Visit to a builder of small assembly machines. They fit grippers to their own pick stations and list them as spares in their catalogue. They want a matched set of three angular air grippers, each with two swinging jaws: a standard one, a low-profile one and a 180 degree one. Volume is 100 sets a year.

**Work**
- Standard and low profile: each jaw opens 15°. The 180 degree type opens 90° a jaw, so that the arm can back straight off the part. All close at least 1° past parallel, to allow for worn fingers.
- Payloads are 0.5 kg, 1 kg and 0.2 kg in that order, held near the finger screws by friction (take 0.15). With the jaws parallel and only 4 bar, friction must carry three times the part's weight.
- Closing torque is at least 0.5 N m a jaw anywhere in the travel at 5.5 bar. Supply is 4 to 7 bar.
- Flow controls are set for 100 mm/s at the piston. One stroke takes 0.2 s at most.
- If the air fails, the 180 degree type must keep hold of a part at rest. The other two work over a tray.

**Fit**
- Heads up to 65 mm wide, open jaws not counted. Standard and 180 degree: 300 mm long and 28 mm thick. Low profile: 165 mm long, and up to 60 mm thick behind the pad.
- The machine's pad has two M6 bolts 38 mm apart and two 5 mm pins 46 mm apart, 9 mm behind the bolts and 5 mm proud.
- Their fingers take two M4 screws 8 mm apart. Hose fittings are 10-32.
- The set weighs 2.6 kg at most.

Indoors, dry, with dust and some oil mist. They want to grease the grippers without taking them off the machine.

We should aim at a works cost of €1,200 a set. Our shop is a small toolroom: there is no money for dies or moulds, and one fitter builds everything.

**Design reasoning**

**How hard the jaws must press**

Two faces at a friction of 0.15 carry 0.3 N for each newton of jaw force. Three times the part's weight is 14.7 N, 29.4 N and 5.9 N, so each jaw must press with 49, 98 and 20 N at 4 bar. I take 10 N off every cylinder for seal drag. Strength is judged at 7 bar.

All three get the same kind of head: a flat steel body and cover with 12 mm between them, two jaws on pivots 14 mm apart, and a cylinder on the centreline behind. Advancing the rod closes the jaws. I could bore the cylinder into the body, but then our fitter would be honing bores and fitting seals. The cost aim decides for bought double-rod cylinders with a 5/8-18 nose. The through rod gives equal force both ways, and its tail can carry a spring.

**Two linkages, because one cannot do both jobs**

For 15° a jaw I use a crosshead and two links. Each link meets its jaw 12 mm behind and 6.5 mm outside the pivot. With 15 mm links the rod moves 6.6 mm, and its lever on the jaws is 31 mm at parallel and 15 mm fully open. A 16 mm link would need only 5.7 mm, within the 6.35 mm stroke of a short stock cylinder, but its lever at parallel is 25 mm. At the outer finger screw the low-profile gripper would then carry 29.3 N, just short of its 29.4 N, and the standard one 14.8 N, with no margin for friction in the links.

The same links cannot open to 90°: link and crank come into line at about 43°. A rack and pinion could, but over 17.5 mm of travel its lever is 11 mm throughout. I choose a Scotch yoke, with pins running 8.5 mm outside the pivots in slots set at 45°. Its lever is 17 mm at parallel and fully open, and 8.5 mm halfway. Using the yoke in all three would cost the other two nearly half of their grip.

**Cylinders**

A 19.05 mm bore with a 6.35 mm rod has 253 mm², so 101 N at 4 bar and 91 N after drag. At the standard finger screws, 19.5 mm from the pivot, that is 91 × 31.3 / 2 / 19.5 = 73 N a jaw, which carries 21.9 N. A 9/16 in bore, even with no rod in it, carries 13 N and fails.

The low-profile gripper needs 29.4 N, so this bore is too small for it. It is also too long: with a 12.7 mm stroke the round cylinder still measures 97 mm, which makes the gripper at least 194 mm. A pancake cylinder of the same stroke, 27 mm bore and 11 mm rod, is 43 mm long and gives 191 N. After drag it carries 44 N.

The 180 degree gripper takes the 19.05 mm bore with a 19.05 mm stroke. The standard one takes a stock 31.75 mm stroke and uses only 6.6 mm of it. That wastes 25 mm of length and about 6.4 cm³ of compressed air a cycle, but no force.

**Holding on without air**

A check valve would hold only until a seal leaks, so the 180 degree gripper has an extension spring from the body to an arm on the tail rod. It has 71 coils of 1.2 mm wire, 7.5 mm across, with a rate of 1.19 N/mm. It pulls 38 N at parallel and 58 N fully open. At 4 bar the cylinder still opens the jaws, since 58 + 10 N is less than 101 N.

The spring lies 22 mm beside the rod. Its moment, 58 × 22 = 1,280 N mm, bends the threaded tail at about 90 MPa and loads the two rod bushes, 119 mm apart, with 11 N each. A turned sleeve shields the tail rod.

**Keeping the thrust in one piece**

The nose screws into the body's own 13.5 mm rear wall, so no other joint lies between cylinder, guide and pivots. The thread is taller than the wall, so a boss rises through a notch in the cover. It also holds a brass-tipped set screw. A shim under the cylinder's shoulder brings the ports round.

The crosshead or yoke runs in an 18 mm groove in the body. The cover's groove is 0.2 mm wider, so only one of them steers. A flatted rod end lies in a T-slot with 0.3 mm of float to each side and 0.1 mm of end play, which keeps guide errors off the rod.

The jaws carry the stops, so their range does not depend on the shim. Standard jaws close on 6 mm hardened pins held in both body and cover, and open cheek to cheek. The wide jaws close heel to heel and open against the ends of the body's walls. Both kinds close 1.5° past parallel.

The low-profile gripper is the hardest case: 334 N at 7 bar. A link then carries 428 N, or 23 MPa in its 5 × 3.8 mm eye. At 1.5° past parallel the jaw torque is 334 × 17.4 = 5,810 N mm. Even all of it on the jaw's bar at a screw hole, where 7.5 × 7.9 mm is left, gives 78 MPa. The 8 mm pivot sees about 710 N, or 7 MPa.

**Making 300 heads a year without dies**

Castings would need tooling, so bodies and covers are milled from pre-hardened 42CrMo4. Aluminium would be lighter, but the hard slide would wear its groove, and the mass limit leaves room for steel. Pocket corners have a 4.5 mm radius for a stout cutter. Jaws are O1, milled soft, hardened and ground to 11.92 mm, which leaves 0.08 mm between the plates. Links are O1, laser cut, hardened and ground. Crosshead, yoke and pivot pins are case-hardened 16MnCr5. Standard and low profile share every made part, and all three share pivot pin and rod end. Dowels, screws, shims and nuts are bought.

**Building and greasing**

The fitter presses in dowel and stop pins, locks rod end and jam nut on the rod, and screws in the cylinder. The greased slide drops over the rod end. Each jaw is pushed in along the floor, its pivot is pressed in from below and its drive pin from above. The cover goes on with three screws, and the spring kit comes last. On the machine, a 3 mm hole in the left wall takes a grease needle, and each pivot is fed through its screw hole. The machine brings two hoses to each cylinder: the rear port closes, the front port opens.

**Check against the brief**

- Opening: met, 15° and 90° a jaw. Past parallel: 1.5° as drawn, but the 1° isn't secured yet. The 0.5° to spare is 0.07 mm at the wide jaws' heels and 0.17 mm where the standard jaws meet their pins, and these faces have only the general tolerance of ±0.2 mm. They need closer ones.
- Friction grip at 4 bar, against 14.7, 29.4 and 5.9 N: met, except that the outer screw isn't settled for the first two. Midway between the finger screws the three carry 21.9, 44 and (with its spring) 11 N, and at the outer screw 18, 36 and 9.7 N. There the standard and low-profile ones have about a fifth of their grip to spare for friction in the links, which has to be worked out and is to be tested; if it takes more, their lever or bore must grow. Longer fingers reduce all three.
- Torque at 5.5 bar: met. The lowest values, after drag, are 1.0 N m for the standard jaws fully open and 0.55 N m for the wide jaws halfway, without counting the spring; its 48 N there makes that 0.75 N m. The low-profile one is stronger.
- Stroke time: 0.07 s and 0.175 s at 100 mm/s, met. Valve delay is to be tested.
- Air failure: to be tested. The spring gives 38 × 17 / 2 / 30 = 10.8 N a jaw, which holds 3.2 N, or 2.4 N after drag, against 2.0 N. The margin is thin and covers a part at rest only; if friction in the yoke uses it up, the spring must be stronger. These jaws also shut whenever the air is off, so the machine's guarding must allow for that.
- Size: met. The heads are 57 mm wide; the 180 degree jaws sweep 93 mm as they open. Standard and 180 degree are 265 and 264 mm long over their whole travel and 25.3 mm thick over the screw heads, hose fittings not counted. The low profile is 152 mm long and 54 mm thick. Its cylinder hangs 16 mm below the mounting face, so the pad must end at the body's rear edge.
- Pad, finger and hose interfaces: met in pattern and threads. The seats for the pad's 5 mm pins are H7 but placed only to 0.1 mm. H7 leaves at most 0.012 mm of room, so with two round holes many bodies would not go on. One of them is therefore a slot of the same width, 0.5 mm longer each way along the line between them. Their fit on the pad's pins is to be tested.
- Mass: estimated at 2.3 kg, to be weighed.
- Greasing in place: met. The jaws have no wipers, so dust gets in and regular greasing has to push it out, at an interval that a running test must set. Fully open, the sleeve leaves 4.6 mm of tail rod bare.
- Cost: not costed. Quotes and shop hours have to be added up against the €1,200 before release. Bought cylinders, shared parts and the absence of dies serve it.

design.py (build123d, millimetres) builds the pieces and their assembly, and ends with product, the parts list, where each made piece names the folder of its shop programs. Its other words: bodies: what moves as one, the first standing still; joins: how the copies of a body hold; joints: a tree, each at 0 in the pose drawn; stops: copies that meet at the end of a range; loops: pins that close a linkage; springs: their two ends; order: each copy with the way it comes from, and how far; show: about six seconds of the product at work; stands: false if it is held, hung or bolted down; mounted: what a wall, door or bench holds; part_of: the larger machine; yearly: how many are made in a year; spec: the ratings, loads, sizes and flows of such a product; drives: what moves each axis; tools: tool points with their payload; tolerances: datums, sizes and fits that matter, by piece. Part 1 of 2:

FILE: design.py
"""A set of three angular air grippers on one family of parts: standard, low profile and 180 degree.

In a gripper's own frame the origin is the middle of its rear edge, +y runs along the cylinder and +z through the cover.
Advancing the rod closes the jaws.
"""
from collections import namedtuple
from math import acos, atan2, cos, degrees, hypot, pi, radians, sin, sqrt, tan

from build123d import *


# Threads and stock pins
NOSE_D, NOSE_PITCH = 15.875, 25.4 / 18  # 5/8-18 UNF
ROD_D, ROD_PITCH = 6.35, 25.4 / 28  # 1/4-28 UNF
PORT_D, PORT_PITCH = 4.83, 25.4 / 32  # 10-32 UNF, for fittings that seal on a spot face
M3, M4, M6 = 3, 4, 6
M3_CORE, M4_CORE, ROD_CORE = 2.5, 3.3, 5.5
PIVOT_CLEAR, M6_CLEAR = 4.5, 6.6  # ISO 273 medium, for M4 and M6
M4_BUTTON, M6_BUTTON = (7.6, 2.2, 2.5), (10.5, 3.3, 4)  # ISO 7380: head across, head high, key
M4_CAP, M4_SET_KEY = (7, 3), 2  # ISO 4762: head across, key; ISO 4026: key
NUT_AF, NUT_T = 11.1, 4  # 1/4-28 jam nut, ASME B18.2.2
DOWEL_D, DOWEL_L, STOP_PIN_L = 6, 12, 20  # ISO 8734
PIN_D, CROSS_PIN_L, JAW_PIN_L = 5, 14, 10  # ISO 8734, in the linkage
PLAY = 0.03  # running and slip fits
GRIP = 0.02  # press fits of m6 pins in reamed holes
HARD_GRIP, PIVOT_GRIP = 0.01, 0.03  # of an m6 pin in a ground, hard eye; of the pivot pin's seat
LEAD, DEBURR = 0.3, 0.15  # lead-in chamfers; broken mouths where a face must stay wide
ROOT_R = 0.5  # inside corners of jaws and crosshead

# Body and cover
WIDTH = 57
PLATE_T, GAP = 5, 12  # floor and cover, and the room between them
HALF_T = GAP / 2 + PLATE_T
SIDE_L = 60  # straight part of the sides
ROW_X, ROW_Y = 14, 6.5  # dowel, set screw and cover screw
MOUNT_X, MOUNT_Y, MOUNT_D = 19, 22, 6.4  # two M6 bolts to the machine, ISO 273 fine
LOCATE_X, LOCATE_Y, LOCATE_D, LOCATE_L = 23, 13, 5, 6  # an H7 hole and an H7 slot in the mounting face for the machine's pins
LOCATE_EASE = 0.5  # the slot is so much longer each way, toward the hole and away from it
STOP_X, STOP_Y = 19, 51
DOWEL_CLEAR = 6.15  # the pivots or the stop pins place the cover, and the dowel clocks it
STOP_SEAT = DOWEL_D + PLAY  # a reamed slip fit in the cover, so that each stop pin is held at both ends
PIN_SINK = 1  # their ends lie so far below the cover's face
PIVOT_X = 7
NOTCH_W, REAR_WALL = 16.5, 13.5
NOTCH_R = 1.6  # cutter radius in the notch
BOSS_PLAY, BOSS_TOP = 0.2, HALF_T + 1  # the rear wall's boss rises through the cover's notch and holds the set screw
THROAT_X, POCKET_X, POCKET_R = 13, 24, 4.5  # pocket
THROAT_Y, POCKET_Y = 27.5, 31.5
LIP_L, LIP_T = 8.5, 2.5  # the wall follows the chamfer so far; both taken along x
GUIDE_W, GUIDE_DEPTH, GUIDE_R, GUIDE_OVERRUN = 18, 1.5, 3.1, 0.7  # groove for crosshead or yoke
GUIDE_EASE = 0.2  # the cover's groove is so much wider: the body's alone steers
WELL_L, WELL_DEPTH = 7, 2.5  # run-out of the nose thread, filled with grease
GREASE_D, GREASE_Y = 3, 44  # takes a grease gun's needle while the gripper is mounted
SET_SCREW_L, SET_TIP_D, SET_TIP_L = 4, 2.5, 1  # with its brass tip
COVER_SCREW_L, PIVOT_SCREW_L, ANCHOR_TAP_L = 16, 8, 8
SHIM_D, SHIM_BORE, SHIM_T = 20, 16, 0.3  # under the cylinder's shoulder

# Pivot pin
PIVOT_D, PIVOT_SOCKET_T = 8, 2
PIVOT_HEAD_D, PIVOT_HEAD_T, PIVOT_BORE_D, PIVOT_BORE_T = 10, 1.4, 11, 1.5
PIVOT_TAP_L, PIVOT_DRILL_L, PIVOT_FEED_D = 7, 10, 1.5

# Jaws: x is outward from the pivot, lengths run toward the tip
JAW_T = GAP - 0.08
FINGER_W = 7.5
FINGER_HOLES = (4, 12)  # two M4 holes for the tooling, from the tip
JAW_IN, JAW_TIP, JAW_HEEL, JAW_HUB_R = 1, 27.5, 11, 6.3
CRANK, CRANK_R, BLEND_R = (6.5, 12), 4.5, 4.2  # the link's eye: outward, backward
HORN_Y, HORN_R, CHEEK_Y, CHEEK_R = 20, 2.5, 9, 4  # the closing and the opening stop
WIDE_IN, WIDE_TIP, WIDE_SHOULDER, WIDE_LEDGE = 3, 38, 20, 0.5
WIDE_HEEL, WIDE_HUB_R, WIDE_BACK, WIDE_BACK_R = 7.7, 6.8, 13.5, 3.5
FORK_PLAY, FORK_CLEAR = 0.4, 0.5  # beside link or yoke in the jaw's fork, and ahead of it
CLOSED = -1.5  # degrees past parallel

# Floating coupling of the rod
END_D, END_AF, END_T, END_NECK_D, END_NECK_L, END_SINK = 13.5, 12, 3, 9, 4.5, 0.5
TEE_LIP, TEE_FLOAT, TEE_PLAY = 4, 0.3, 0.1  # the rod floats so far to each side; its end play
HEAD_W, HEAD_T = GUIDE_W - 0.1, GAP + 2 * GUIDE_DEPTH - 0.15

# Links of the standard and the low-profile gripper
LINK_L, LINK_T, LINK_Z, LINK_R = 15, 3.8, 0.05, 4
FORK_Z = LINK_Z + LINK_T / 2
LINK_PIN_SINK = 0.1  # below the face of the fork's thinner side
HEAD_NOSE_R, HEAD_TAPER, HEAD_BACK, HEAD_SLOT = 5, 5, 18, 8

# Scotch yoke of the 180 degree gripper: its pins drive the jaws by radial slots, with most leverage at the grip
YOKE_ARM, SLOT_ANGLE, SLOT_PLAY, SLOT_OVERRUN = 8.5, -45, 0.1, 0.2  # from pivot to the pin's track; the slot's way with the jaws parallel
YOKE_X = PIVOT_X + YOKE_ARM
YOKE_T, YOKE_R, YOKE_FRONT, YOKE_WAIST, YOKE_BACK = 4, 4.2, 16.2, 29, 37

# nose, back: the ends of crosshead or yoke, behind its pin; spare: the stroke that is left beyond the open stop
Version = namedtuple("Version", "length tip_w pivot_y nose back spare opening pose")
STANDARD = Version(length=79, tip_w=19, pivot_y=70, nose=-HEAD_NOSE_R, back=HEAD_BACK, spare=0.3, opening=15, pose=12)
WIDE = Version(length=74, tip_w=48, pivot_y=64.5, nose=YOKE_FRONT, back=YOKE_BACK, spare=0.8, opening=90, pose=67)
WIDE_WALL_Y = WIDE.pivot_y - WIDE_BACK  # the fully open jaws land on the ends of the walls

# Round cylinders
BORE, TUBE_D, CAP_D, CAP_L = 19.05, 21.9, 21, 25
STANDARD_STROKE, WIDE_STROKE = 31.75, 19.05
STANDARD_TAIL, WIDE_TAIL = 50.5, 53  # rod beyond the rear shoulder
NOSE_L, NOSE_RELIEF_D, NOSE_RELIEF_L, NOSE_CHAMFER = 12.7, 14, 2, 0.8
STUB_D, STUB_L = 12, 15  # the plain rear nose of the 180 degree gripper's cylinder
CAP_SPIGOT_L, ROLL_D, ROLL_L, ROLL_DIP, EDGE = 8, 17.8, 2, 0.3, 0.4
PORT_Y, PORT_FACE_D, PORT_FACE_Z, PORT_L, PORT_MOUTH = 15, 12, 8.6, 5.2, 5.6
GALLERY_D, GALLERY_Y, ROD_CLEAR = 9.5, 8, 0.15
BUSH_D, BUSH_L = 9, 12
SEAL_Y, SEAL_L, SEAL_H, SEAL_LIP = 2, 3.2, 2.4, 0.7
PISTON_L, PISTON_PLAY, PISTON_LAND = 15, 0.25, 2
BUMPER_D, BUMPER_T = 16, 1.5
ROD_THREAD_L, TAIL_THREAD_L = 12.7, 24

# Pancake cylinder
FLAT_D, FLAT_HEAD_L, FLAT_WAIST = 54, 13.5, 15.85
FLAT_BORE, FLAT_TUBE_D, FLAT_SEAT, FLAT_STROKE = 27, 32, 3, 12.7
FLAT_ROD_D, FLAT_TAIL, FLAT_TAIL_TAP_L = 11, 10.5, 9
FLAT_L = 2 * FLAT_HEAD_L + FLAT_WAIST
FLAT_FLOOR = FLAT_HEAD_L - FLAT_SEAT
FLAT_PISTON_L = FLAT_L - 2 * FLAT_FLOOR - FLAT_STROKE
FLAT_BUSH_D, FLAT_BUSH_L, FLAT_SEAL_Y, FLAT_REAR_EDGE = 13.5, 5, 3.5, 1.2
TIE_R, TIE_COUNT, SPACER_D, TIE_L, TIE_SINK, TIE_BORE_D, M4_CLEAR = 22.3, 4, 7, 35, 4.5, 7.4, 4.3
FLAT_PORT_Y, FLAT_PORT_ANGLE, FLAT_PORT_FACE_D, FLAT_PORT_SINK = 6.5, -45, 8.5, 0.7
FLAT_PORT_L, DUCT_D, DUCT_R = 6, 2, 10
CORD, PISTON_CORD, SQUEEZE, GLAND_W = 1.5, 2.5, 0.15, 1.3

# Spring kit of the 180 degree gripper
SPRING_X, SPRING_D, SPRING_WIRE, SPRING_COILS, SPRING_FREE, HOOK_ARC = 22, 7.5, 1.2, 71, 98, 260
ARM_T, ARM_HUB_R, ARM_TIP_R = 6, 8, 4.5
HOOK_SLOT, HOOK_PIN_D, HOOK_PIN_L, HOOK_EDGE = 2, 2.5, 8, 2.5
ANCHOR_D, ANCHOR_L, ANCHOR_THREAD_L, ANCHOR_NECK_D, ANCHOR_NECK_L = 4, 9.5, 7, 2.3, 1.3
EYE_D, EYE_T, EYE_L = 2, 1.6, 6  # the anchor's flat end
SLEEVE_D, SLEEVE_L, SLEEVE_GAP = 14.5, 23, 14.5  # the gap lies between its mouth and the cylinder's shoulder
SLEEVE_BORE, SLEEVE_DEPTH = 12.75, 15

# Air
BAR, MOST_BAR, ROD_SPEED = 5.5, 7, 100
GRIP_TORQUE = 500  # N mm a jaw, at least

FLAT_LEAN = atan2(FLAT_D / 2 - HALF_T, STANDARD.length)
AT_STANDARD = Pos(0, 0, HALF_T)
AT_LOW = Pos(182.5, 3.5, FLAT_D / 2 * cos(FLAT_LEAN)) * Rot(Z=-20) * Rot(X=degrees(FLAT_LEAN))
AT_WIDE = Pos(-175.5, -36.5, HALF_T) * Rot(Z=24.5)
SIDES = (Location(), Rot(Y=180))  # the left jaw and link are the right ones turned over

LOW_END = (Align.CENTER, Align.CENTER, Align.MIN)
HIGH_END = (Align.CENTER, Align.CENTER, Align.MAX)


def jaw_place(v, angle):
    return Pos(PIVOT_X, -v.pivot_y) * Rot(Z=angle)


def crank_at(angle):
    return (jaw_place(STANDARD, angle) * Pos(*CRANK)).position


def pin_y(v, angle):
    """Place of the crosshead's pin or the yoke's pins at a jaw angle."""
    if v is WIDE:
        return YOKE_ARM * tan(radians(angle + SLOT_ANGLE)) - v.pivot_y
    crank = crank_at(angle)
    return crank.Y + sqrt(LINK_L**2 - crank.X**2)


def link_angle(angle):
    crank = crank_at(angle)
    return degrees(atan2(crank.Y - pin_y(STANDARD, angle), crank.X))


def end_y(v):
    """Front face of the rod end, in the middle of its end play."""
    return pin_y(v, v.pose) + v.back - TEE_LIP - END_T - TEE_PLAY / 2


def rod_y(v):
    """Front end of the rod, from the cylinder's shoulder."""
    return end_y(v) + END_SINK - SHIM_T


def advance(v):
    """How far the piston stands from the rear end of its stroke; the jaws' stops keep it off both ends."""
    return v.spare + pin_y(v, v.opening) - pin_y(v, v.pose)


def cylinder_length(stroke):
    return 2 * (CAP_L + CAP_SPIGOT_L + BUMPER_T) + PISTON_L + stroke


def piston_y(v, stroke):
    return cylinder_length(stroke) - CAP_L - CAP_SPIGOT_L - BUMPER_T - PISTON_L / 2 - advance(v)


def rod_length(v, stroke, tail):
    return cylinder_length(stroke) + tail - rod_y(v)


SLEEVE_Y = SHIM_T + cylinder_length(WIDE_STROKE) + SLEEVE_GAP
ARM_Y = SLEEVE_Y + SLEEVE_L + NUT_T
SPRING_Y = ANCHOR_L - HOOK_EDGE + (EYE_D - SPRING_WIRE) / 2  # the hook's crown, in the anchor's eye
SPRING_L = ARM_Y + HOOK_EDGE + (HOOK_PIN_D + SPRING_WIRE) / 2 - SPRING_Y
FLAT_PISTON_Y = FLAT_L - FLAT_FLOOR - FLAT_PISTON_L / 2 - advance(STANDARD)
FLAT_ROD_L = FLAT_L + FLAT_TAIL - rod_y(STANDARD)


def chamfered_hole(d, top, bottom, lead=LEAD):
    """A through hole about z with a lead-in at both mouths, as a cutter."""
    r = d / 2
    with BuildPart(mode=Mode.PRIVATE) as hole:
        with BuildSketch(Plane.XZ):
            Polygon((0, bottom), (r + lead, bottom), (r, bottom + lead), (r, top - lead), (r + lead, top), (0, top), align=None)
        revolve(axis=Axis.Z)
    return hole.part


def blind_hole(d, depth, core_d, core_depth, point_angle):
    """A reamed or tapped hole from z = 0 down, with its lead-in, core hole and drill point, as a cutter."""
    r, core = d / 2, core_d / 2
    tip = core_depth + core / tan(radians(point_angle / 2))
    with BuildPart(mode=Mode.PRIVATE) as hole:
        with BuildSketch(Plane.XZ):
            Polygon((0, 0), (r + DEBURR, 0), (r, -DEBURR), (r, -depth), (core, -depth), (core, -core_depth), (0, -tip), align=None)
        revolve(axis=Axis.Z)
    return hole.part


def tangent(a, a_r, b, b_r):
    """Ends of the line that touches two circles, on the right of the way from a to b."""
    a, b = Vector(*a), Vector(*b)
    turn = atan2((b - a).Y, (b - a).X) - acos((a_r - b_r) / (b - a).length)
    normal = Vector(cos(turn), sin(turn))
    return a + normal * a_r, b + normal * b_r


def near(vertices, points):
    return [v for v in vertices if any(hypot(v.X - x, v.Y - y) < 0.01 for x, y in points)]


# Body and cover


def plate_sketch(v):
    with BuildSketch() as plate:
        Polygon((0, 0), (0, -v.length), (v.tip_w / 2, -v.length), (WIDTH / 2, -SIDE_L), (WIDTH / 2, 0), align=None)
        mirror(about=Plane.YZ)
    return plate.sketch


def notch_sketch(play=0):
    with BuildSketch() as notch:
        RectangleRounded(NOTCH_W - 2 * play, 2 * (REAR_WALL + BOSS_PLAY - play), NOTCH_R)
    return notch.sketch


def boss_sketch(v):
    return notch_sketch(BOSS_PLAY) & plate_sketch(v)


def walls_sketch(v):
    bends = [(THROAT_X, -REAR_WALL), (THROAT_X, -THROAT_Y), (POCKET_X, -POCKET_Y)]
    if v is WIDE:
        front = [(POCKET_X, -WIDE_WALL_Y), (WIDTH / 2, -WIDE_WALL_Y)]
    else:
        x, y = WIDTH / 2 - LIP_L, -SIDE_L - LIP_L
        bends.append((POCKET_X, y + 2 * LIP_T + POCKET_X - x))
        front = [(x - LIP_T, y + LIP_T), (x, y), (WIDTH / 2, -SIDE_L)]
    with BuildSketch() as walls:
        Polygon((WIDTH / 2, 0), (0, 0), (0, -REAR_WALL), *bends, *front, align=None)
        fillet(near(walls.vertices(), bends), POCKET_R)
        mirror(about=Plane.YZ)
    return walls.sketch


def recess_sketch(start, end, width=GUIDE_W):
    """Along the rod, between two distances from the rear edge."""
    with BuildSketch() as recess:
        with Locations((0, -(start + end) / 2)):
            RectangleRounded(width, end - start, GUIDE_R)
    return recess.sketch


def guide_end(v):
    return round(GUIDE_OVERRUN - pin_y(v, CLOSED) - v.nose, 1)


def guide_sketch(v):
    return recess_sketch(REAR_WALL, guide_end(v))


def cover_guide_sketch(v):
    return recess_sketch(ROW_Y, guide_end(v), GUIDE_W + GUIDE_EASE)


def well_sketch():
    return recess_sketch(REAR_WALL, REAR_WALL + WELL_L)


def locate_sketch():
    """The slot for the machine's second pin, which takes up errors in the pins' distance."""
    with BuildSketch() as slot:
        SlotCenterPoint((0, 0), (LOCATE_EASE, 0), LOCATE_D)
    return slot.sketch


def pair(x, y):
    return [(x, -y), (-x, -y)]


def stop_points(v):
    return [] if v is WIDE else pair(STOP_X, STOP_Y)


def body_part(v):
    """One piece carries cylinder, guide and pivots, so no joint lies in the way of the thrust."""
    with BuildPart() as body:
        extrude(Pos(Z=-HALF_T) * plate_sketch(v), PLATE_T, dir=(0, 0, 1))
        extrude(Pos(Z=-GAP / 2) * walls_sketch(v), GAP, dir=(0, 0, 1))
        extrude(Pos(Z=GAP / 2) * boss_sketch(v), BOSS_TOP - GAP / 2, dir=(0, 0, 1))
        extrude(Pos(Z=-GAP / 2) * guide_sketch(v), GUIDE_DEPTH, dir=(0, 0, -1), mode=Mode.SUBTRACT)
        extrude(Pos(Z=-GAP / 2) * well_sketch(), WELL_DEPTH, dir=(0, 0, -1), mode=Mode.SUBTRACT)
        for points, d, top, bottom in (
            (pair(MOUNT_X, MOUNT_Y), MOUNT_D, GAP / 2, -HALF_T),
            (stop_points(v), DOWEL_D - GRIP, -GAP / 2, -HALF_T),
            ([(-ROW_X, -ROW_Y)], DOWEL_D - GRIP, GAP / 2, -HALF_T),
            ([(ROW_X, -ROW_Y)], M6, GAP / 2, -HALF_T),
            (pair(PIVOT_X, v.pivot_y), PIVOT_D, -GAP / 2, PIVOT_BORE_T - HALF_T),
        ):
            for x, y in points:
                add(Pos(x, y) * chamfered_hole(d, top, bottom), mode=Mode.SUBTRACT)
        with Locations(*[(x, y, -HALF_T) for x, y in pair(PIVOT_X, v.pivot_y)]):
            Cylinder(PIVOT_BORE_D / 2, PIVOT_BORE_T, align=LOW_END, mode=Mode.SUBTRACT)
        add(Pos(LOCATE_X, -LOCATE_Y, -HALF_T) * Rot(X=180) * blind_hole(LOCATE_D, LOCATE_L, LOCATE_D - 0.2, LOCATE_L + 1, 140), mode=Mode.SUBTRACT)
        extrude(Pos(-LOCATE_X, -LOCATE_Y, -HALF_T) * locate_sketch(), LOCATE_L, dir=(0, 0, 1), mode=Mode.SUBTRACT)
        with Locations(Rot(X=-90)):
            CounterSinkHole(NOSE_D / 2, NOSE_D / 2 + LEAD, REAR_WALL + WELL_L / 2, 90)
        with Locations((0, -ROW_Y, BOSS_TOP)):
            CounterSinkHole(M4 / 2, M4 / 2 + LEAD, BOSS_TOP, 90)
        with Locations(Location((-WIDTH / 2, -GREASE_Y, 0), (0, 90, 0))):
            Cylinder(GREASE_D / 2, WIDTH / 2, align=LOW_END, mode=Mode.SUBTRACT)
        if v is WIDE:
            add(Pos(SPRING_X, 0) * Rot(X=-90) * blind_hole(M3, ANCHOR_TAP_L, M3_CORE, ANCHOR_TAP_L + 2, 140), mode=Mode.SUBTRACT)
    return body.part


def cover_part(v):
    """Its inner face is z = 0. The ends of the pivot pins stand in two sockets, where the pivot screws clamp them."""
    with BuildPart() as cover:
        extrude(plate_sketch(v) - notch_sketch(), PLATE_T, dir=(0, 0, 1))
        extrude(cover_guide_sketch(v), GUIDE_DEPTH, dir=(0, 0, 1), mode=Mode.SUBTRACT)
        for points, d, lead in (
            (pair(MOUNT_X, MOUNT_Y), MOUNT_D, LEAD),
            ([(-ROW_X, -ROW_Y)], DOWEL_CLEAR, LEAD),
            (stop_points(v), STOP_SEAT, LEAD),
            ([(ROW_X, -ROW_Y)], M6_CLEAR, LEAD),
            (pair(PIVOT_X, v.pivot_y), PIVOT_CLEAR, DEBURR),
        ):
            for x, y in points:
                add(Pos(x, y) * chamfered_hole(d, PLATE_T, 0, lead), mode=Mode.SUBTRACT)
        socket_r = (PIVOT_D + PLAY) / 2
        with Locations(*[Location((x, y, 0), (180, 0, 0)) for x, y in pair(PIVOT_X, v.pivot_y)]):
            CounterSinkHole(socket_r, socket_r + LEAD, PIVOT_SOCKET_T, 90)
    return cover.part


def make_body():
    return body_part(STANDARD)


def make_wide_body():
    return body_part(WIDE)


def make_cover():
    return cover_part(STANDARD)


def make_wide_cover():
    return cover_part(WIDE)


# Jaws and linkage


def jaw_sketch():
    """The outline before the finger's seat is cut."""
    out, opening = JAW_IN + FINGER_W, radians(STANDARD.opening)
    horn = (out - HORN_R, HORN_Y)
    cheek = ((CHEEK_R - PIVOT_X + CHEEK_Y * sin(opening)) / cos(opening), CHEEK_Y)
    slope, flank = tangent(horn, HORN_R, cheek, CHEEK_R), tangent(cheek, CHEEK_R, (0, 0), JAW_HUB_R)
    with BuildSketch() as jaw:
        with BuildLine():
            Polyline((-JAW_HUB_R, 0), (-JAW_HUB_R, -JAW_TIP), (out, -JAW_TIP), (out, HORN_Y))
            RadiusArc((out, HORN_Y), slope[0], -HORN_R)
            Line(*slope)
            RadiusArc(slope[1], flank[0], -CHEEK_R)
            Line(*flank)
            RadiusArc(flank[1], (-JAW_HUB_R, 0), -JAW_HUB_R)
        make_face()
        with Locations(CRANK):
            Circle(CRANK_R)
        half_chord = sqrt(CRANK_R**2 - (out - CRANK[0]) ** 2)
        fillet(near(jaw.vertices(), [(out, CRANK[1] + half_chord), (out, CRANK[1] - half_chord)]), BLEND_R)
    return jaw.sketch


def wide_jaw_sketch():
    """The outline before the finger's seats are cut."""
    back = tangent((WIDE_BACK - WIDE_BACK_R, 0), WIDE_BACK_R, (0, 0), WIDE_HUB_R)
    x = WIDE_IN - 1
    y = WIDE_HEEL + (WIDE_SHOULDER - WIDE_HEEL) * (x + WIDE_HUB_R) / (WIDE_HUB_R - WIDE_LEDGE)
    with BuildSketch() as jaw:
        with BuildLine():
            Polyline((-WIDE_HUB_R, 0), (-WIDE_HUB_R, -WIDE_HEEL), (x, -y), (x, -WIDE_TIP), (WIDE_BACK, -WIDE_TIP), (WIDE_BACK, 0))
            RadiusArc((WIDE_BACK, 0), back[0], -WIDE_BACK_R)
            Line(*back)
            RadiusArc(back[1], (-WIDE_HUB_R, 0), -WIDE_HUB_R)
        make_face()
    return jaw.sketch


def finger(v):
    """Inner face, shoulder and tip of the bar that carries the tooling."""
    return (WIDE_IN, WIDE_SHOULDER, WIDE_TIP) if v is WIDE else (JAW_IN, JAW_HEEL, JAW_TIP)


def jaw_blank(v, outline):
    """With its finger and pivot bore."""
    inner, shoulder, tip = finger(v)
    with BuildPart(mode=Mode.PRIVATE) as jaw:
        extrude(outline, JAW_T / 2, both=True)
        with BuildSketch():
            with Locations((inner - tip / 2, -shoulder - tip / 2)):
                RectangleRounded(tip, tip, ROOT_R)
            if v is WIDE:
                with Locations((inner + FINGER_W + tip / 2, -shoulder - tip / 2)):
                    RectangleRounded(tip, tip, ROOT_R)
        extrude(amount=JAW_T, both=True, mode=Mode.SUBTRACT)
        add(chamfered_hole(PIVOT_D, JAW_T / 2, -JAW_T / 2), mode=Mode.SUBTRACT)
        with Locations(*[Location((inner, back - tip, 0), (0, 90, 0)) for back in FINGER_HOLES]):
            Cylinder(M4 / 2, FINGER_W, align=LOW_END, mode=Mode.SUBTRACT)
    return jaw.part


FORK_W, FORK_FLOOR = LINK_T + FORK_PLAY, CRANK[1] - LINK_R - FORK_CLEAR


def make_jaw():
    """A lever: closing ends with its horn on the stop pin, opening cheek against cheek."""
    with BuildPart() as jaw:
        add(jaw_blank(STANDARD, jaw_sketch()))
        with BuildSketch(Plane.YZ):
            with Locations((FORK_FLOOR, FORK_Z)):
                RectangleRounded(HORN_Y, FORK_W, ROOT_R, align=(Align.MIN, Align.CENTER))
        extrude(amount=HORN_Y, both=True, mode=Mode.SUBTRACT)
        add(Pos(*CRANK) * chamfered_hole(PIN_D - HARD_GRIP, JAW_T / 2, -JAW_T / 2), mode=Mode.SUBTRACT)
    return jaw.part


SLOT_ENDS = [Vector(round(r, 1), 0).rotate(Axis.Z, SLOT_ANGLE) for r in (YOKE_ARM - SLOT_OVERRUN, YOKE_ARM / cos(radians(SLOT_ANGLE + CLOSED)) + SLOT_OVERRUN)]
WIDE_FORK_W = YOKE_T + FORK_PLAY
WIDE_FORK_FLOOR, WIDE_FORK_END = round(SLOT_ENDS[0].X - YOKE_R - FORK_PLAY, 1), round(SLOT_ENDS[1].Y - YOKE_R - FORK_PLAY, 1)


def slot_sketch():
    with BuildSketch() as slot:
        SlotCenterPoint((SLOT_ENDS[0] + SLOT_ENDS[1]) / 2, SLOT_ENDS[1], PIN_D + SLOT_PLAY)
    return slot.sketch


def make_wide_jaw():
    """The yoke's arm lies in its fork. Closing ends heel against heel, opening with its back on the body's wall."""
    with BuildPart(mode=Mode.PRIVATE) as fork:
        with BuildSketch(Plane.YZ.offset(WIDE_FORK_FLOOR)):
            SlotCenterPoint((0, 0), (WIDE_FORK_END, 0), WIDE_FORK_W)
        extrude(amount=WIDE_BACK)
        fillet(fork.edges().group_by(Axis.X)[0], ROOT_R)
    with BuildPart() as jaw:
        add(jaw_blank(WIDE, wide_jaw_sketch()))
        add(fork.part, mode=Mode.SUBTRACT)
        extrude(slot_sketch(), JAW_T, both=True, mode=Mode.SUBTRACT)
    return jaw.part


def link_sketch():
    with BuildSketch() as link:
        SlotCenterPoint((LINK_L / 2, 0), (LINK_L, 0), 2 * LINK_R)
    return link.sketch


def make_toggle_link():
    with BuildPart() as link:
        extrude(link_sketch(), LINK_T, dir=(0, 0, 1))
        for x in (0, LINK_L):
            add(Pos(x, 0) * chamfered_hole(PIN_D + PLAY, LINK_T, 0, DEBURR), mode=Mode.SUBTRACT)
    return link.part


TEE_NECK_W, TEE_W, TEE_T = END_NECK_D + 2 * TEE_FLOAT, END_AF + 2 * TEE_FLOAT, END_T + TEE_PLAY


def tee_sketch(v):
    """The T-slot that drops over the rod end."""
    with BuildSketch() as tee:
        with Locations((0, v.back)):
            Rectangle(TEE_NECK_W, 2 * TEE_LIP)
        with Locations((0, v.back - TEE_LIP - TEE_T / 2)):
            Rectangle(TEE_W, TEE_T)
    return tee.sketch


def crosshead_sketch():
    right = tangent((0, 0), HEAD_NOSE_R, (HEAD_W / 2, HEAD_TAPER), 0)
    with BuildSketch() as head:
        with BuildLine():
            RadiusArc((0, -HEAD_NOSE_R), right[0], -HEAD_NOSE_R)
            Polyline(*right, (HEAD_W / 2, HEAD_BACK), (0, HEAD_BACK))
            mirror(about=Plane.YZ)
        make_face()
    return head.sketch


HEAD_FLOOR = LINK_R + FORK_CLEAR


def make_crosshead():
    """Its pin is pressed in and holds both links captive."""
    with BuildPart() as head:
        extrude(crosshead_sketch() - tee_sketch(STANDARD), HEAD_T / 2, both=True)
        with BuildSketch(Plane.YZ):
            with Locations((HEAD_FLOOR, 0)):
                RectangleRounded(HEAD_W, HEAD_SLOT, ROOT_R, align=(Align.MAX, Align.CENTER))
        extrude(amount=HEAD_W, both=True, mode=Mode.SUBTRACT)
        add(chamfered_hole(PIN_D - HARD_GRIP, HEAD_T / 2, -HEAD_T / 2), mode=Mode.SUBTRACT)
    return head.part


def yoke_block_sketch():
    with BuildSketch() as block:
        with Locations((0, YOKE_FRONT)):
            Rectangle(HEAD_W, YOKE_BACK - YOKE_FRONT, align=(Align.CENTER, Align.MIN))
        fillet(block.vertices().group_by(Axis.Y)[0], GUIDE_R)
    return block.sketch


def yoke_sketch():
    inner, outer, side = YOKE_X - YOKE_R, YOKE_X + YOKE_R, HEAD_W / 2
    bends = [(inner, YOKE_FRONT), (outer, YOKE_FRONT + YOKE_R / 2), (side, YOKE_WAIST)]
    with BuildSketch() as yoke:
        with BuildLine():
            Polyline((outer, 0), *bends[1:], (side, YOKE_BACK), (0, YOKE_BACK), (0, YOKE_FRONT), bends[0], (inner, 0))
            RadiusArc((inner, 0), (outer, 0), -YOKE_R)
        make_face()
        fillet(near(yoke.vertices(), bends), BLEND_R)
        mirror(about=Plane.YZ)
    return yoke.sketch


def make_yoke():
    """Its block runs in the grooves of body and cover, and its arms reach past the pivots into the jaws."""
    with BuildPart() as yoke:
        extrude(yoke_sketch(), YOKE_T / 2, both=True)
        extrude(yoke_block_sketch(), HEAD_T / 2, both=True)
        extrude(tee_sketch(WIDE), HEAD_T, both=True, mode=Mode.SUBTRACT)
        for x, y in pair(YOKE_X, 0):
            add(Pos(x, y) * chamfered_hole(PIN_D - HARD_GRIP, YOKE_T / 2, -YOKE_T / 2), mode=Mode.SUBTRACT)
    return yoke.part


END_L = END_T + END_NECK_L


def make_rod_end():
    """Its place on the rod's thread sets the jaws' travel within the stroke, and a jam nut locks it. Its flats keep the rod from turning."""
    with BuildPart() as end:
        Cylinder(END_D / 2, END_T, align=LOW_END)
        Cylinder(END_NECK_D / 2, END_L, align=LOW_END)
        rims = end.edges().filter_by(GeomType.CIRCLE).sort_by(Axis.Z)
        chamfer([rims[0], rims[-1]], DEBURR)
        Box(END_AF, END_D, END_L, align=LOW_END, mode=Mode.INTERSECT)
        Hole(ROD_D / 2)
    return end.part


PIVOT_SEAT_L = PLATE_T - PIVOT_BORE_T
PIVOT_L = PIVOT_SEAT_L + GAP + PIVOT_SOCKET_T
PIVOT_FEED_Z = PIVOT_SEAT_L + GAP / 2


def make_pivot_pin():
    """Pressed through the floor up to its head; its whole end face carries the cover. With its screw out, it leads grease to the jaw."""
    with BuildPart() as pin:
        Cylinder(PIVOT_HEAD_D / 2, PIVOT_HEAD_T, align=HIGH_END)
        Cylinder((PIVOT_D + PIVOT_GRIP) / 2, PIVOT_SEAT_L - LEAD, align=LOW_END)
        Cylinder((PIVOT_D - PLAY) / 2, PIVOT_L, align=LOW_END)
        rims = pin.edges().filter_by(GeomType.CIRCLE).sort_by(Axis.Z)
        chamfer([rims[0], rims[-1]], LEAD)
        add(Pos(Z=PIVOT_L) * blind_hole(M4, PIVOT_TAP_L, M4_CORE, PIVOT_DRILL_L, 118), mode=Mode.SUBTRACT)
        with Locations((0, 0, PIVOT_FEED_Z)):
            Cylinder(PIVOT_FEED_D / 2, PIVOT_HEAD_D, rotation=(0, 90, 0), mode=Mode.SUBTRACT)
    return pin.part


# Spring kit


def arm_sketch():
    turn = acos((ARM_HUB_R - ARM_TIP_R) / SPRING_X)
    with BuildSketch() as arm:
        with BuildLine():
            hub = CenterArc((0, 0), ARM_HUB_R, degrees(turn), 360 - 2 * degrees(turn))
            tip = CenterArc((SPRING_X, 0), ARM_TIP_R, -degrees(turn), 2 * degrees(turn))
            Line(hub @ 1, tip @ 0)
            Line(tip @ 1, hub @ 0)
        make_face()
    return arm.sketch


def make_spring_arm():
    """The spring's open hook lies in the forked end, over a cross pin."""
    with BuildPart() as arm:
        extrude(arm_sketch(), ARM_T, dir=(0, 0, 1))
        Hole(M6_CLEAR / 2)
        with Locations((SPRING_X, 0, HOOK_EDGE)):
            Box(2 * ARM_TIP_R, HOOK_SLOT, 2 * ARM_T, mode=Mode.SUBTRACT)
            Cylinder((HOOK_PIN_D - GRIP) / 2, 2 * ARM_HUB_R, rotation=(90, 0, 0), mode=Mode.SUBTRACT)
    return arm.part


def make_spring_anchor():
    """It is driven by its flat end, whose countersunk eye takes the hook."""
    with BuildPart() as anchor:
        Cylinder(ANCHOR_D / 2, ANCHOR_L, align=LOW_END)
        Cylinder(ANCHOR_NECK_D / 2, ANCHOR_NECK_L, align=HIGH_END)
        with Locations((0, 0, -ANCHOR_NECK_L)):
            Cylinder(M3 / 2, ANCHOR_THREAD_L - ANCHOR_NECK_L, align=HIGH_END)
        rims = anchor.edges().filter_by(GeomType.CIRCLE).sort_by(Axis.Z)
        chamfer([rims[0], rims[-1]], EDGE)
        with Locations(*[(side * (EYE_T + ANCHOR_D) / 2, 0, ANCHOR_L) for side in (1, -1)]):
            Box(ANCHOR_D, ANCHOR_D, EYE_L, align=HIGH_END, mode=Mode.SUBTRACT)
        add(Pos(Z=ANCHOR_L - HOOK_EDGE) * Rot(Y=90) * chamfered_hole(EYE_D, EYE_T / 2, -EYE_T / 2), mode=Mode.SUBTRACT)
    return anchor.part


def make_spring():
    """An extension spring with an open hook at each end. If the air fails it pulls 38 N at the grip, which holds the rated part."""
    hook_r = (SPRING_D - SPRING_WIRE) / 2
    with BuildPart(mode=Mode.PRIVATE) as hook:
        with BuildSketch(Plane.YZ):
            with Locations((0, hook_r)):
                Circle(SPRING_WIRE / 2)
        revolve(axis=-Axis.Y, revolution_arc=HOOK_ARC)
        with Locations(Location((0, SPRING_WIRE / 3, hook_r), (90, 0, 0))):
            Cylinder(SPRING_WIRE / 3, hook_r + SPRING_WIRE / 3, align=LOW_END)  # the half coil that is bent up into the hook
    with BuildPart() as spring:
        with Locations((0, 0, SPRING_L / 2)):
            Cylinder(SPRING_D / 2, SPRING_L - 4 * hook_r + SPRING_WIRE)
            Hole(SPRING_D / 2 - SPRING_WIRE)
        with Locations((0, 0, hook_r), Location((0, 0, SPRING_L - hook_r), (180, 0, 0))):
            add(hook.part)
        Box(2 * SPRING_D, 2 * SPRING_D, SPRING_L, align=LOW_END, mode=Mode.INTERSECT)  # the fitted length ends at the wire's centre
    return spring.part


def make_tail_sleeve():
    """Screwed on the tail rod and locked by the arm's inner nut. It shields the rod, and slides over the rear nose as the jaws close."""
    with BuildPart() as sleeve:
        Cylinder(SLEEVE_D / 2, SLEEVE_L, align=LOW_END)
        chamfer(sleeve.edges().filter_by(GeomType.CIRCLE), DEBURR)
        Hole(ROD_D / 2)
        with Locations(Rot(X=180)):
            CounterSinkHole(SLEEVE_BORE / 2, SLEEVE_BORE / 2 + LEAD, SLEEVE_DEPTH, 90)
    return sleeve.part


# Bought: round cylinders, drawn along z


def ring(outer, inner, length, edge=0):
    with BuildPart() as part:
        Cylinder(outer / 2, length, align=LOW_END)
        if edge:
            chamfer(part.edges().filter_by(GeomType.CIRCLE), edge)
        Hole(inner / 2)
    return part.part


def nose():
    """The threaded mounting nose, below z = 0."""
    with BuildPart(mode=Mode.PRIVATE) as part:
        Cylinder(NOSE_RELIEF_D / 2, NOSE_RELIEF_L, align=HIGH_END)
        with Locations((0, 0, -NOSE_RELIEF_L)):
            Cylinder(NOSE_D / 2, NOSE_L - NOSE_RELIEF_L, align=HIGH_END)
        chamfer(part.edges().filter_by(GeomType.CIRCLE).group_by(SortBy.RADIUS)[-1], NOSE_CHAMFER)
    return part.part


def make_cylinder_cap(threaded=True):
    """The port looks along -y and feeds the gallery round the rod."""
    with BuildPart() as cap:
        Cylinder(CAP_D / 2, CAP_L, align=LOW_END)
        chamfer(cap.edges().filter_by(GeomType.CIRCLE), EDGE)
        if threaded:
            add(nose())
        else:
            Cylinder(STUB_D / 2, STUB_L, align=HIGH_END)
            chamfer(cap.edges().sort_by(Axis.Z)[0], EDGE)
        Cylinder(ROLL_D / 2, CAP_L + ROLL_L, align=LOW_END)
        with Locations((0, 0, CAP_L + ROLL_L)):
            Cylinder(BORE / 2, CAP_SPIGOT_L - ROLL_L, align=LOW_END)
        Hole(ROD_D / 2 + ROD_CLEAR)
        for d, z, length in ((BUSH_D, -(NOSE_L if threaded else STUB_L), BUSH_L), (ROD_D + 2 * SEAL_H, SEAL_Y, SEAL_L), (GALLERY_D, GALLERY_Y, 2 * CAP_L)):
            with Locations((0, 0, z)):
                Cylinder(d / 2, length, align=LOW_END, mode=Mode.SUBTRACT)
        with Locations(Location((0, -PORT_FACE_Z, PORT_Y), (90, 0, 0))):
            Cylinder(PORT_FACE_D / 2, CAP_D, align=LOW_END, mode=Mode.SUBTRACT)
            CounterSinkHole(PORT_D / 2, PORT_MOUTH / 2, PORT_L, 90)
    return cap.part


def make_cylinder_tube(stroke):
    """Its ends are rolled into the grooves of the caps, which leaves a seam round each."""
    length = cylinder_length(stroke) - 2 * CAP_L
    with BuildPart() as tube:
        add(ring(TUBE_D, ROLL_D, length, EDGE))
        with Locations((0, 0, ROLL_L)):
            Cylinder(BORE / 2, length - 2 * ROLL_L, align=LOW_END, mode=Mode.SUBTRACT)
        with Locations((0, 0, ROLL_L), (0, 0, length - ROLL_L)):
            Torus(TUBE_D / 2 + ROLL_DIP, 2 * ROLL_DIP, mode=Mode.SUBTRACT)
    return tube.part


def make_cylinder_rod(length):
    with BuildPart() as rod:
        Cylinder(ROD_D / 2, length, align=LOW_END)
        chamfer(rod.edges().filter_by(GeomType.CIRCLE), 2 * LEAD)
    return rod.part


PISTON_SEAL_Z = PISTON_L / 2 - PISTON_LAND - SEAL_L


def make_piston():
    with BuildPart() as piston:
        Cylinder((BORE - PISTON_PLAY) / 2, PISTON_L)
        Hole(ROD_D / 2)
        groove = ring(BORE, BORE - 2 * SEAL_H, SEAL_L)
        with Locations((0, 0, PISTON_SEAL_Z), (0, 0, -PISTON_SEAL_Z - SEAL_L)):
            add(groove, mode=Mode.SUBTRACT)
    return piston.part


def make_lip_seal(inner):
    """A U-cup, open toward +z, with its lips as they stand free."""
    a, b, flare = inner / 2, inner / 2 + SEAL_H, SEAL_H * SQUEEZE * 2 / 3
    lips = [(b + flare, SEAL_L - flare), (b - SEAL_LIP, SEAL_L), ((a + b) / 2, SEAL_L / 3), (a + SEAL_LIP, SEAL_L), (a - flare, SEAL_L - flare)]
    with BuildPart() as seal:
        with BuildSketch(Plane.XZ):
            Polygon((a, SEAL_L / 3), (a, 0), (b, 0), (b, SEAL_L / 3), *lips, align=None)
        revolve(axis=Axis.Z)
    return seal.part


# Bought: pancake cylinder, drawn along z

TIES = PolarLocations(TIE_R, TIE_COUNT).locations
GLAND_DEPTH = CORD * (1 - SQUEEZE)
TUBE_SEAL_Y = FLAT_FLOOR + FLAT_SEAT / 2 - 0.1


def flat_port(front):
    """The middle of a head's spot face, z outward."""
    return Rot(Z=FLAT_PORT_ANGLE if front else -FLAT_PORT_ANGLE) * Location((0, FLAT_PORT_SINK - FLAT_D / 2, FLAT_PORT_Y), (90, 0, 0))


def make_pancake_head(front):
    """Its outer face is z = 0. The bush is pressed in from the inside, which leaves the root of the nose solid."""
    with BuildPart() as head:
        Cylinder(FLAT_D / 2, FLAT_HEAD_L, align=LOW_END)
        chamfer(head.edges().sort_by(Axis.Z)[-1], EDGE)
        chamfer(head.edges().sort_by(Axis.Z)[0], EDGE if front else FLAT_REAR_EDGE)
        if front:
            add(nose())
        Hole(FLAT_ROD_D / 2 + ROD_CLEAR)
        for d, z, length in (
            (FLAT_TUBE_D, FLAT_FLOOR, FLAT_SEAT),
            (FLAT_TUBE_D + 2 * GLAND_DEPTH, TUBE_SEAL_Y - CORD * GLAND_W / 2, CORD * GLAND_W),
            (FLAT_ROD_D + 2 * GLAND_DEPTH, FLAT_SEAL_Y - CORD * GLAND_W / 2, CORD * GLAND_W),
            (FLAT_BUSH_D, FLAT_FLOOR - FLAT_BUSH_L, FLAT_BUSH_L),
        ):
            with Locations((0, 0, z)):
                Cylinder(d / 2, length, align=LOW_END, mode=Mode.SUBTRACT)
        with Locations(*TIES):
            Hole((M4 if front else M4_CLEAR) / 2)
            if not front:
                Cylinder(TIE_BORE_D / 2, TIE_SINK, align=LOW_END, mode=Mode.SUBTRACT)
        reach = FLAT_D / 2 - FLAT_PORT_SINK - DUCT_R
        with Locations(flat_port(front)):
            Cylinder(FLAT_PORT_FACE_D / 2, FLAT_PORT_L, align=LOW_END, mode=Mode.SUBTRACT)
            Hole(PORT_D / 2, FLAT_PORT_L)
            Hole(DUCT_D / 2, reach + DUCT_D)
        with Locations((flat_port(front) * Pos(Z=-reach)).position):
            Cylinder(DUCT_D / 2 - ROD_CLEAR, FLAT_HEAD_L, align=LOW_END, mode=Mode.SUBTRACT)
    return head.part


def make_pancake_rod():
    """A stud in front, a tapped hole behind."""
    with BuildPart() as rod:
        Cylinder(ROD_D / 2, ROD_THREAD_L, align=LOW_END)
        with Locations((0, 0, ROD_THREAD_L)):
            Cylinder(FLAT_ROD_D / 2, FLAT_ROD_L - ROD_THREAD_L, align=LOW_END)
        rims = rod.edges().filter_by(GeomType.CIRCLE).sort_by(Axis.Z)
        chamfer([rims[0], rims[-1]], 2 * LEAD)
        with Locations((0, 0, FLAT_ROD_L)):
            Hole(ROD_D / 2, FLAT_TAIL_TAP_L)
    return rod.part


PISTON_GLAND_D = FLAT_BORE - 2 * PISTON_CORD * (1 - SQUEEZE)


def make_pancake_piston():
    with BuildPart() as piston:
        Cylinder((FLAT_BORE - PISTON_PLAY) / 2, FLAT_PISTON_L)
        Hole(FLAT_ROD_D / 2)
        add(Pos(Z=-PISTON_CORD * GLAND_W / 2) * ring(FLAT_BORE, PISTON_GLAND_D, PISTON_CORD * GLAND_W), mode=Mode.SUBTRACT)
    return piston.part


def make_o_ring(inner, cord):
    """Drawn free, in the middle of a gland that starts at this diameter."""
    with BuildPart() as o_ring:
        Torus(inner / 2 + cord * (1 - SQUEEZE) / 2, cord / 2)
    return o_ring.part


# Bought: fasteners


def make_dowel(d, length):
    with BuildPart() as dowel:
        Cylinder(d / 2, length, align=LOW_END)
        chamfer(dowel.edges().filter_by(GeomType.CIRCLE), d / 10)
    return dowel.part


def socket_sketch(key, z):
    with BuildSketch(Plane.XY.offset(z), mode=Mode.PRIVATE) as socket:
        RegularPolygon(key / 2, 6, major_radius=False)
    return socket.sketch


def make_button_screw(d, length, head_d, head_h, key):
    """ISO 7380."""
    with BuildPart() as screw:
        with BuildSketch(Plane.XZ):
            with BuildLine():
                Polyline((0.2 * head_d + 0.3, head_h), (0, head_h), (0, -length), (0.4 * d, -length), (d / 2, d / 10 - length), (d / 2, 0), (head_d / 2, 0), (head_d / 2, 0.15 * head_h))
                RadiusArc((head_d / 2, 0.15 * head_h), (0.2 * head_d + 0.3, head_h), -0.55 * head_d)
            make_face()
        revolve(axis=Axis.Z)
        extrude(socket_sketch(key, head_h), -0.6 * head_h, mode=Mode.SUBTRACT)
    return screw.part


def make_set_screw(d, length, key):
    """ISO 4026, with a brass tip that beds into the nose's thread without harming it."""
    with BuildPart() as screw:
        Cylinder(d / 2, length - SET_TIP_L, align=HIGH_END)
        chamfer(screw.edges().sort_by(Axis.Z)[0], LEAD)
        Cylinder(SET_TIP_D / 2, length, align=HIGH_END)
        extrude(socket_sketch(key, 0), -0.4 * length, mode=Mode.SUBTRACT)
    return screw.part


def make_cap_screw(d, length, head_d, key):
    """ISO 4762."""
    with BuildPart() as screw:
        Cylinder(d / 2, length, align=HIGH_END)
        Cylinder(head_d / 2, d, align=LOW_END)
        chamfer(screw.edges().sort_by(Axis.Z)[-1], EDGE)
        extrude(socket_sketch(key, d), -d / 2, mode=Mode.SUBTRACT)
    return screw.part


def make_jam_nut():
    with BuildPart() as nut:
        extrude(socket_sketch(NUT_AF, 0), NUT_T)
        add(ring(NUT_AF + 2, ROD_D, NUT_T, 1), mode=Mode.INTERSECT)
    return nut.part


def along(y, x=0):
    """Lays a piece that is drawn along z on the rod's axis, its -y up."""
    return Pos(x, y) * Rot(X=-90)


def facing(y):
    """The same, end for end."""
    return Pos(0, y) * Rot(Z=180) * Rot(X=-90)

LINK_PLACE = Pos(0, pin_y(STANDARD, STANDARD.pose), LINK_Z) * Rot(Z=link_angle(STANDARD.pose))
LINK_PIN_Z = JAW_T / 2 - LINK_PIN_SINK - JAW_PIN_L
NARROW = (AT_STANDARD, AT_LOW)
GRIPPERS = ((AT_STANDARD, STANDARD), (AT_LOW, STANDARD), (AT_WIDE, WIDE))
# Each cylinder is tightened to 10 N m on a shim that is chosen to bring its ports up; the set screw then locks it.
SEAT = Pos(Y=SHIM_T)
ON_STANDARD, ON_LOW, ON_WIDE = (at * SEAT for at, v in GRIPPERS)

if __name__ == "__main__":
    body, cover, jaw, wide_jaw = make_body(), make_cover(), make_jaw(), make_wide_jaw()
    pivot_pin, crosshead, toggle_link, rod_end = make_pivot_pin(), make_crosshead(), make_toggle_link(), make_rod_end()
    dowel, stop_pin = make_dowel(DOWEL_D, DOWEL_L), make_dowel(DOWEL_D, STOP_PIN_L)
    cross_pin, jaw_pin = make_dowel(PIN_D, CROSS_PIN_L), make_dowel(PIN_D, JAW_PIN_L)
    shim, jam_nut = ring(SHIM_D, SHIM_BORE, SHIM_T), make_jam_nut()
    cover_screw = make_button_screw(M6, COVER_SCREW_L, *M6_BUTTON)
    pivot_screw = make_button_screw(M4, PIVOT_SCREW_L, *M4_BUTTON)
    set_screw, tie_screw = make_set_screw(M4, SET_SCREW_L, M4_SET_KEY), make_cap_screw(M4, TIE_L, *M4_CAP)
    cap, piston, bush, bumper = make_cylinder_cap(), make_piston(), ring(BUSH_D, ROD_D + PLAY, BUSH_L), ring(BUMPER_D, ROD_D, BUMPER_T)
    rod_seal, piston_seal = make_lip_seal(ROD_D), make_lip_seal(BORE - 2 * SEAL_H)
    flat_bush, tie_spacer = ring(FLAT_BUSH_D, FLAT_ROD_D + PLAY, FLAT_BUSH_L), ring(SPACER_D, M4_CLEAR, FLAT_WAIST)
    flat_rod_seal, flat_tube_seal = make_o_ring(FLAT_ROD_D, CORD), make_o_ring(FLAT_TUBE_D, CORD)

    standard_ends = [ON_STANDARD * along(0), ON_STANDARD * facing(cylinder_length(STANDARD_STROKE))]
    standard_faces = [ON_STANDARD * lay(piston_y(STANDARD, STANDARD_STROKE)) for lay in (along, facing)]
    wide_ends = [ON_WIDE * along(0), ON_WIDE * facing(cylinder_length(WIDE_STROKE))]
    wide_faces = [ON_WIDE * lay(piston_y(WIDE, WIDE_STROKE)) for lay in (along, facing)]
    flat_ends = [ON_LOW * along(0), ON_LOW * facing(FLAT_L)]

    assembly = Compound(children=[
        *[at * body for at in NARROW],  # Body
        AT_WIDE * make_wide_body(),  # Wide body-1
        *[at * Pos(Z=GAP / 2) * cover for at in NARROW],  # Cover
        AT_WIDE * Pos(Z=GAP / 2) * make_wide_cover(),  # Wide cover-1
        *[at * Pos(x, y, PIVOT_BORE_T - HALF_T) * pivot_pin for at, v in GRIPPERS for x, y in pair(PIVOT_X, v.pivot_y)],  # Pivot pin
        *[at * Pos(x, y, HALF_T) * pivot_screw for at, v in GRIPPERS for x, y in pair(PIVOT_X, v.pivot_y)],  # Pivot screw
        *[at * Pos(ROW_X, -ROW_Y, HALF_T) * cover_screw for at, v in GRIPPERS],  # Cover screw
        *[at * Pos(0, -ROW_Y, NOSE_D / 2 + SET_SCREW_L) * set_screw for at, v in GRIPPERS],  # Set screw
        *[at * Pos(-ROW_X, -ROW_Y, HALF_T - PIN_SINK - DOWEL_L) * dowel for at, v in GRIPPERS],  # Dowel
        *[at * Pos(x, y, HALF_T - PIN_SINK - STOP_PIN_L) * stop_pin for at in NARROW for x, y in pair(STOP_X, STOP_Y)],  # Stop pin
        *[at * side * jaw_place(STANDARD, STANDARD.pose) * jaw for at in NARROW for side in SIDES],  # Jaw
        *[AT_WIDE * side * jaw_place(WIDE, WIDE.pose) * wide_jaw for side in SIDES],  # Wide jaw
        *[at * side * jaw_place(STANDARD, STANDARD.pose) * Pos(*CRANK, LINK_PIN_Z) * jaw_pin for at in NARROW for side in SIDES],  # Link pin
        *[at * side * LINK_PLACE * toggle_link for at in NARROW for side in SIDES],  # Toggle link
        *[at * Pos(0, pin_y(STANDARD, STANDARD.pose)) * crosshead for at in NARROW],  # Crosshead
        *[at * Pos(0, pin_y(STANDARD, STANDARD.pose), -CROSS_PIN_L / 2) * cross_pin for at in NARROW],  # Crosshead pin
        AT_WIDE * Pos(0, pin_y(WIDE, WIDE.pose)) * make_yoke(),  # Yoke-1
        *[AT_WIDE * side * Pos(YOKE_X, pin_y(WIDE, WIDE.pose), -JAW_PIN_L / 2) * jaw_pin for side in SIDES],  # Yoke pin
        *[at * along(end_y(v)) * rod_end for at, v in GRIPPERS],  # Rod end
        *[at * along(end_y(v) + END_L) * jam_nut for at, v in GRIPPERS],  # Crosshead nut
        *[at * along(0) * shim for at, v in GRIPPERS],  # Cylinder shim
        ON_STANDARD * along(CAP_L) * make_cylinder_tube(STANDARD_STROKE),  # Long cylinder tube-1
        standard_ends[0] * cap,  # Long cylinder front cap-1
        standard_ends[1] * cap,  # Long cylinder rear cap-1
        *[end * Pos(Z=-NOSE_L) * bush for end in standard_ends],  # Long cylinder bush
        *[end * Pos(Z=SEAL_Y) * rod_seal for end in standard_ends],  # Long cylinder rod seal
        ON_STANDARD * along(rod_y(STANDARD)) * make_cylinder_rod(rod_length(STANDARD, STANDARD_STROKE, STANDARD_TAIL)),  # Long cylinder rod-1
        standard_faces[0] * piston,  # Long cylinder piston-1
        *[face * Pos(Z=PISTON_SEAL_Z) * piston_seal for face in standard_faces],  # Long cylinder piston seal
        *[face * Pos(Z=PISTON_L / 2) * bumper for face in standard_faces],  # Long cylinder bumper
        ON_WIDE * along(CAP_L) * make_cylinder_tube(WIDE_STROKE),  # Short cylinder tube-1
        wide_ends[0] * cap,  # Short cylinder front cap-1
        wide_ends[1] * make_cylinder_cap(threaded=False),  # Short cylinder rear cap-1
        *[end * Pos(Z=-length) * bush for end, length in zip(wide_ends, (NOSE_L, STUB_L))],  # Short cylinder bush
        *[end * Pos(Z=SEAL_Y) * rod_seal for end in wide_ends],  # Short cylinder rod seal
        ON_WIDE * along(rod_y(WIDE)) * make_cylinder_rod(rod_length(WIDE, WIDE_STROKE, WIDE_TAIL)),  # Short cylinder rod-1
        wide_faces[0] * piston,  # Short cylinder piston-1
        *[face * Pos(Z=PISTON_SEAL_Z) * piston_seal for face in wide_faces],  # Short cylinder piston seal
        *[face * Pos(Z=PISTON_L / 2) * bumper for face in wide_faces],  # Short cylinder bumper
        flat_ends[0] * make_pancake_head(True),  # Pancake front head-1
        flat_ends[1] * make_pancake_head(False),  # Pancake rear head-1
        ON_LOW * along(FLAT_FLOOR) * ring(FLAT_TUBE_D, FLAT_BORE, FLAT_L - 2 * FLAT_FLOOR),  # Pancake cylinder tube-1
        *[ON_LOW * along(FLAT_HEAD_L) * tie * tie_spacer for tie in TIES],  # Pancake spacer
        *[ON_LOW * along(FLAT_L - TIE_SINK) * tie * tie_screw for tie in TIES],  # Pancake tie screw
        *[end * Pos(Z=FLAT_FLOOR - FLAT_BUSH_L) * flat_bush for end in flat_ends],  # Pancake bush
        *[end * Pos(Z=FLAT_SEAL_Y) * flat_rod_seal for end in flat_ends],  # Pancake rod seal
        *[end * Pos(Z=TUBE_SEAL_Y) * flat_tube_seal for end in flat_ends],  # Pancake tube seal
        ON_LOW * along(rod_y(STANDARD)) * make_pancake_rod(),  # Pancake cylinder rod-1
        ON_LOW * along(FLAT_PISTON_Y) * make_pancake_piston(),  # Pancake piston-1
        ON_LOW * along(FLAT_PISTON_Y) * make_o_ring(PISTON_GLAND_D, PISTON_CORD),  # Pancake piston seal-1
        AT_WIDE * along(0, SPRING_X) * make_spring_anchor(),  # Spring anchor-1
        AT_WIDE * along(SLEEVE_Y) * make_tail_sleeve(),  # Tail sleeve-1
        *[AT_WIDE * along(y) * jam_nut for y in (ARM_Y - NUT_T, ARM_Y + ARM_T)],  # Jam nut
        AT_WIDE * along(ARM_Y) * make_spring_arm(),  # Spring arm-1
        AT_WIDE * Pos(SPRING_X, ARM_Y + HOOK_EDGE, -HOOK_PIN_L / 2) * make_dowel(HOOK_PIN_D, HOOK_PIN_L),  # Hook pin-1
        AT_WIDE * along(SPRING_Y, SPRING_X) * Rot(Z=180) * make_spring(),  # Spring-1
    ])


def point(at, x, y, z=0):
    return [round(c, 4) for c in (at * Pos(x, y, z)).position]


def way(at, x, y, z):
    return [round(c, 6) for c in (at * Pos(x, y, z)).position - at.position]


def copies(name, *numbers):
    return [f"{name}-{n}" for n in numbers]


def thread(male, d, pitch, start, end):
    return {"male": male, "d": d, "pitch": pitch, "from": list(start), "to": list(end)}


def made(folder, material, finish, **more):
    return {"folder": folder, "material": material, "finish": finish, **more}


def part_of(unit, material, finish, grams, *threads):
    return {"bought": unit, "material": material, "finish": finish, "grams": grams, "threads": list(threads)}


def hard_pin(d, length):
    return {"bought": f"hardened dowel pin ISO 8734 {d} m6 x {length}", "material": "bearing steel 100Cr6", "finish": BRIGHT, "grams": round(0.006 * d**2 * length, 1)}


def thrust(bore, rod, bar):
    return int(bar / 10 * pi / 4 * (bore**2 - rod**2))


ALLOY, TOOL_STEEL, FREE_CUTTING = "alloy steel 42CrMo4", "tool steel O1", "free-cutting steel 11SMnPb30"
CASE_STEEL, MILD_STEEL = "case-hardening steel 16MnCr5", "mild steel S235"
ALUMINIUM, STAINLESS, BRONZE, NITRILE = "aluminium 6061-T6", "stainless steel 304", "sintered bronze", "rubber NBR"
BLACK, PHOSPHATED, BRIGHT = "blackened steel", "#63666a phosphated steel", "polished steel"
NOSE_THREAD = thread(True, NOSE_D, NOSE_PITCH, (0, 0, -NOSE_L), (0, 0, -NOSE_RELIEF_L))
ROD_THREAD = thread(True, ROD_D, ROD_PITCH, (0, 0, 0), (0, 0, ROD_THREAD_L))
JAM_NUT = part_of("hex jam nut 1/4-28 UNF", "steel C45", "zinc steel", 2.4, thread(False, ROD_D, ROD_PITCH, (0, 0, 0), (0, 0, NUT_T)))
PANCAKE = f"pancake air cylinder, bore {FLAT_BORE} mm, stroke {FLAT_STROKE} mm, double rod {FLAT_ROD_D} mm, {MOST_BAR} bar, nose 5/8-18, stud 1/4-28, ports 10-32"


def round_cylinder(name, v, stroke, tail):
    # Only the threads that carry something are listed
    ends = f"plain rear nose {STUB_D} mm, tail thread {TAIL_THREAD_L} mm" if v is WIDE else "extended front rod"
    unit = f"air cylinder, bore {BORE} mm, stroke {stroke} mm, double rod {ROD_D} mm, {MOST_BAR} bar, nose 5/8-18, ports 10-32, {ends}"
    length = rod_length(v, stroke, tail)
    port = thread(False, PORT_D, PORT_PITCH, (0, -PORT_FACE_Z, PORT_Y), (0, PORT_L - PORT_FACE_Z, PORT_Y))
    middle = piston_y(v, stroke) - rod_y(v)
    in_use = [ROD_THREAD, thread(True, ROD_D, ROD_PITCH, (0, 0, middle - PISTON_L / 2), (0, 0, middle + PISTON_L / 2))]
    if v is WIDE:
        in_use.append(thread(True, ROD_D, ROD_PITCH, (0, 0, length), (0, 0, length - TAIL_THREAD_L)))
    return {
        f"{name} tube": part_of(unit, STAINLESS, "polished stainless steel", round(0.75 * (cylinder_length(stroke) - 2 * CAP_L))),
        f"{name} front cap": part_of(unit, ALUMINIUM, "aluminium", 25, NOSE_THREAD, port),
        f"{name} rear cap": part_of(unit, ALUMINIUM, "aluminium", 25, port),
        f"{name} bush": part_of(unit, BRONZE, "bronze", 2.6),
        f"{name} rod seal": part_of(unit, NITRILE, "black rubber", 0.2),
        f"{name} rod": part_of(unit, "stainless steel 303", "stainless steel", round(length / 4), *in_use),
        f"{name} piston": part_of(unit, ALUMINIUM, "aluminium", 8, thread(False, ROD_D, ROD_PITCH, (0, 0, -PISTON_L / 2), (0, 0, PISTON_L / 2))),
        f"{name} piston seal": part_of(unit, NITRILE, "black rubber", 0.4),
        f"{name} bumper": part_of(unit, NITRILE, "black rubber", 0.3),
    }


def pancake_port(front):
    return thread(False, PORT_D, PORT_PITCH, flat_port(front).position, (flat_port(front) * Pos(Z=-FLAT_PORT_L)).position)


def round_fixed(name):
    return [f"{name} tube-1", f"{name} front cap-1", f"{name} rear cap-1", *(c for part in ("bush", "rod seal") for c in copies(f"{name} {part}", 1, 2))]


def round_moving(name):
    return [f"{name} rod-1", f"{name} piston-1", *(c for part in ("piston seal", "bumper") for c in copies(f"{name} {part}", 1, 2))]


PANCAKE_FIXED = ["Pancake cylinder tube-1", "Pancake front head-1", "Pancake rear head-1",
                 *(c for part in ("spacer", "tie screw") for c in copies(f"Pancake {part}", *range(1, TIE_COUNT + 1))),
                 *(c for part in ("bush", "rod seal", "tube seal") for c in copies(f"Pancake {part}", 1, 2))]
PANCAKE_MOVING = ["Pancake cylinder rod-1", "Pancake piston-1", "Pancake piston seal-1"]

Gripper = namedtuple("Gripper", "name n at v body cover jaws links stop_pins fixed moving bore rod payload")
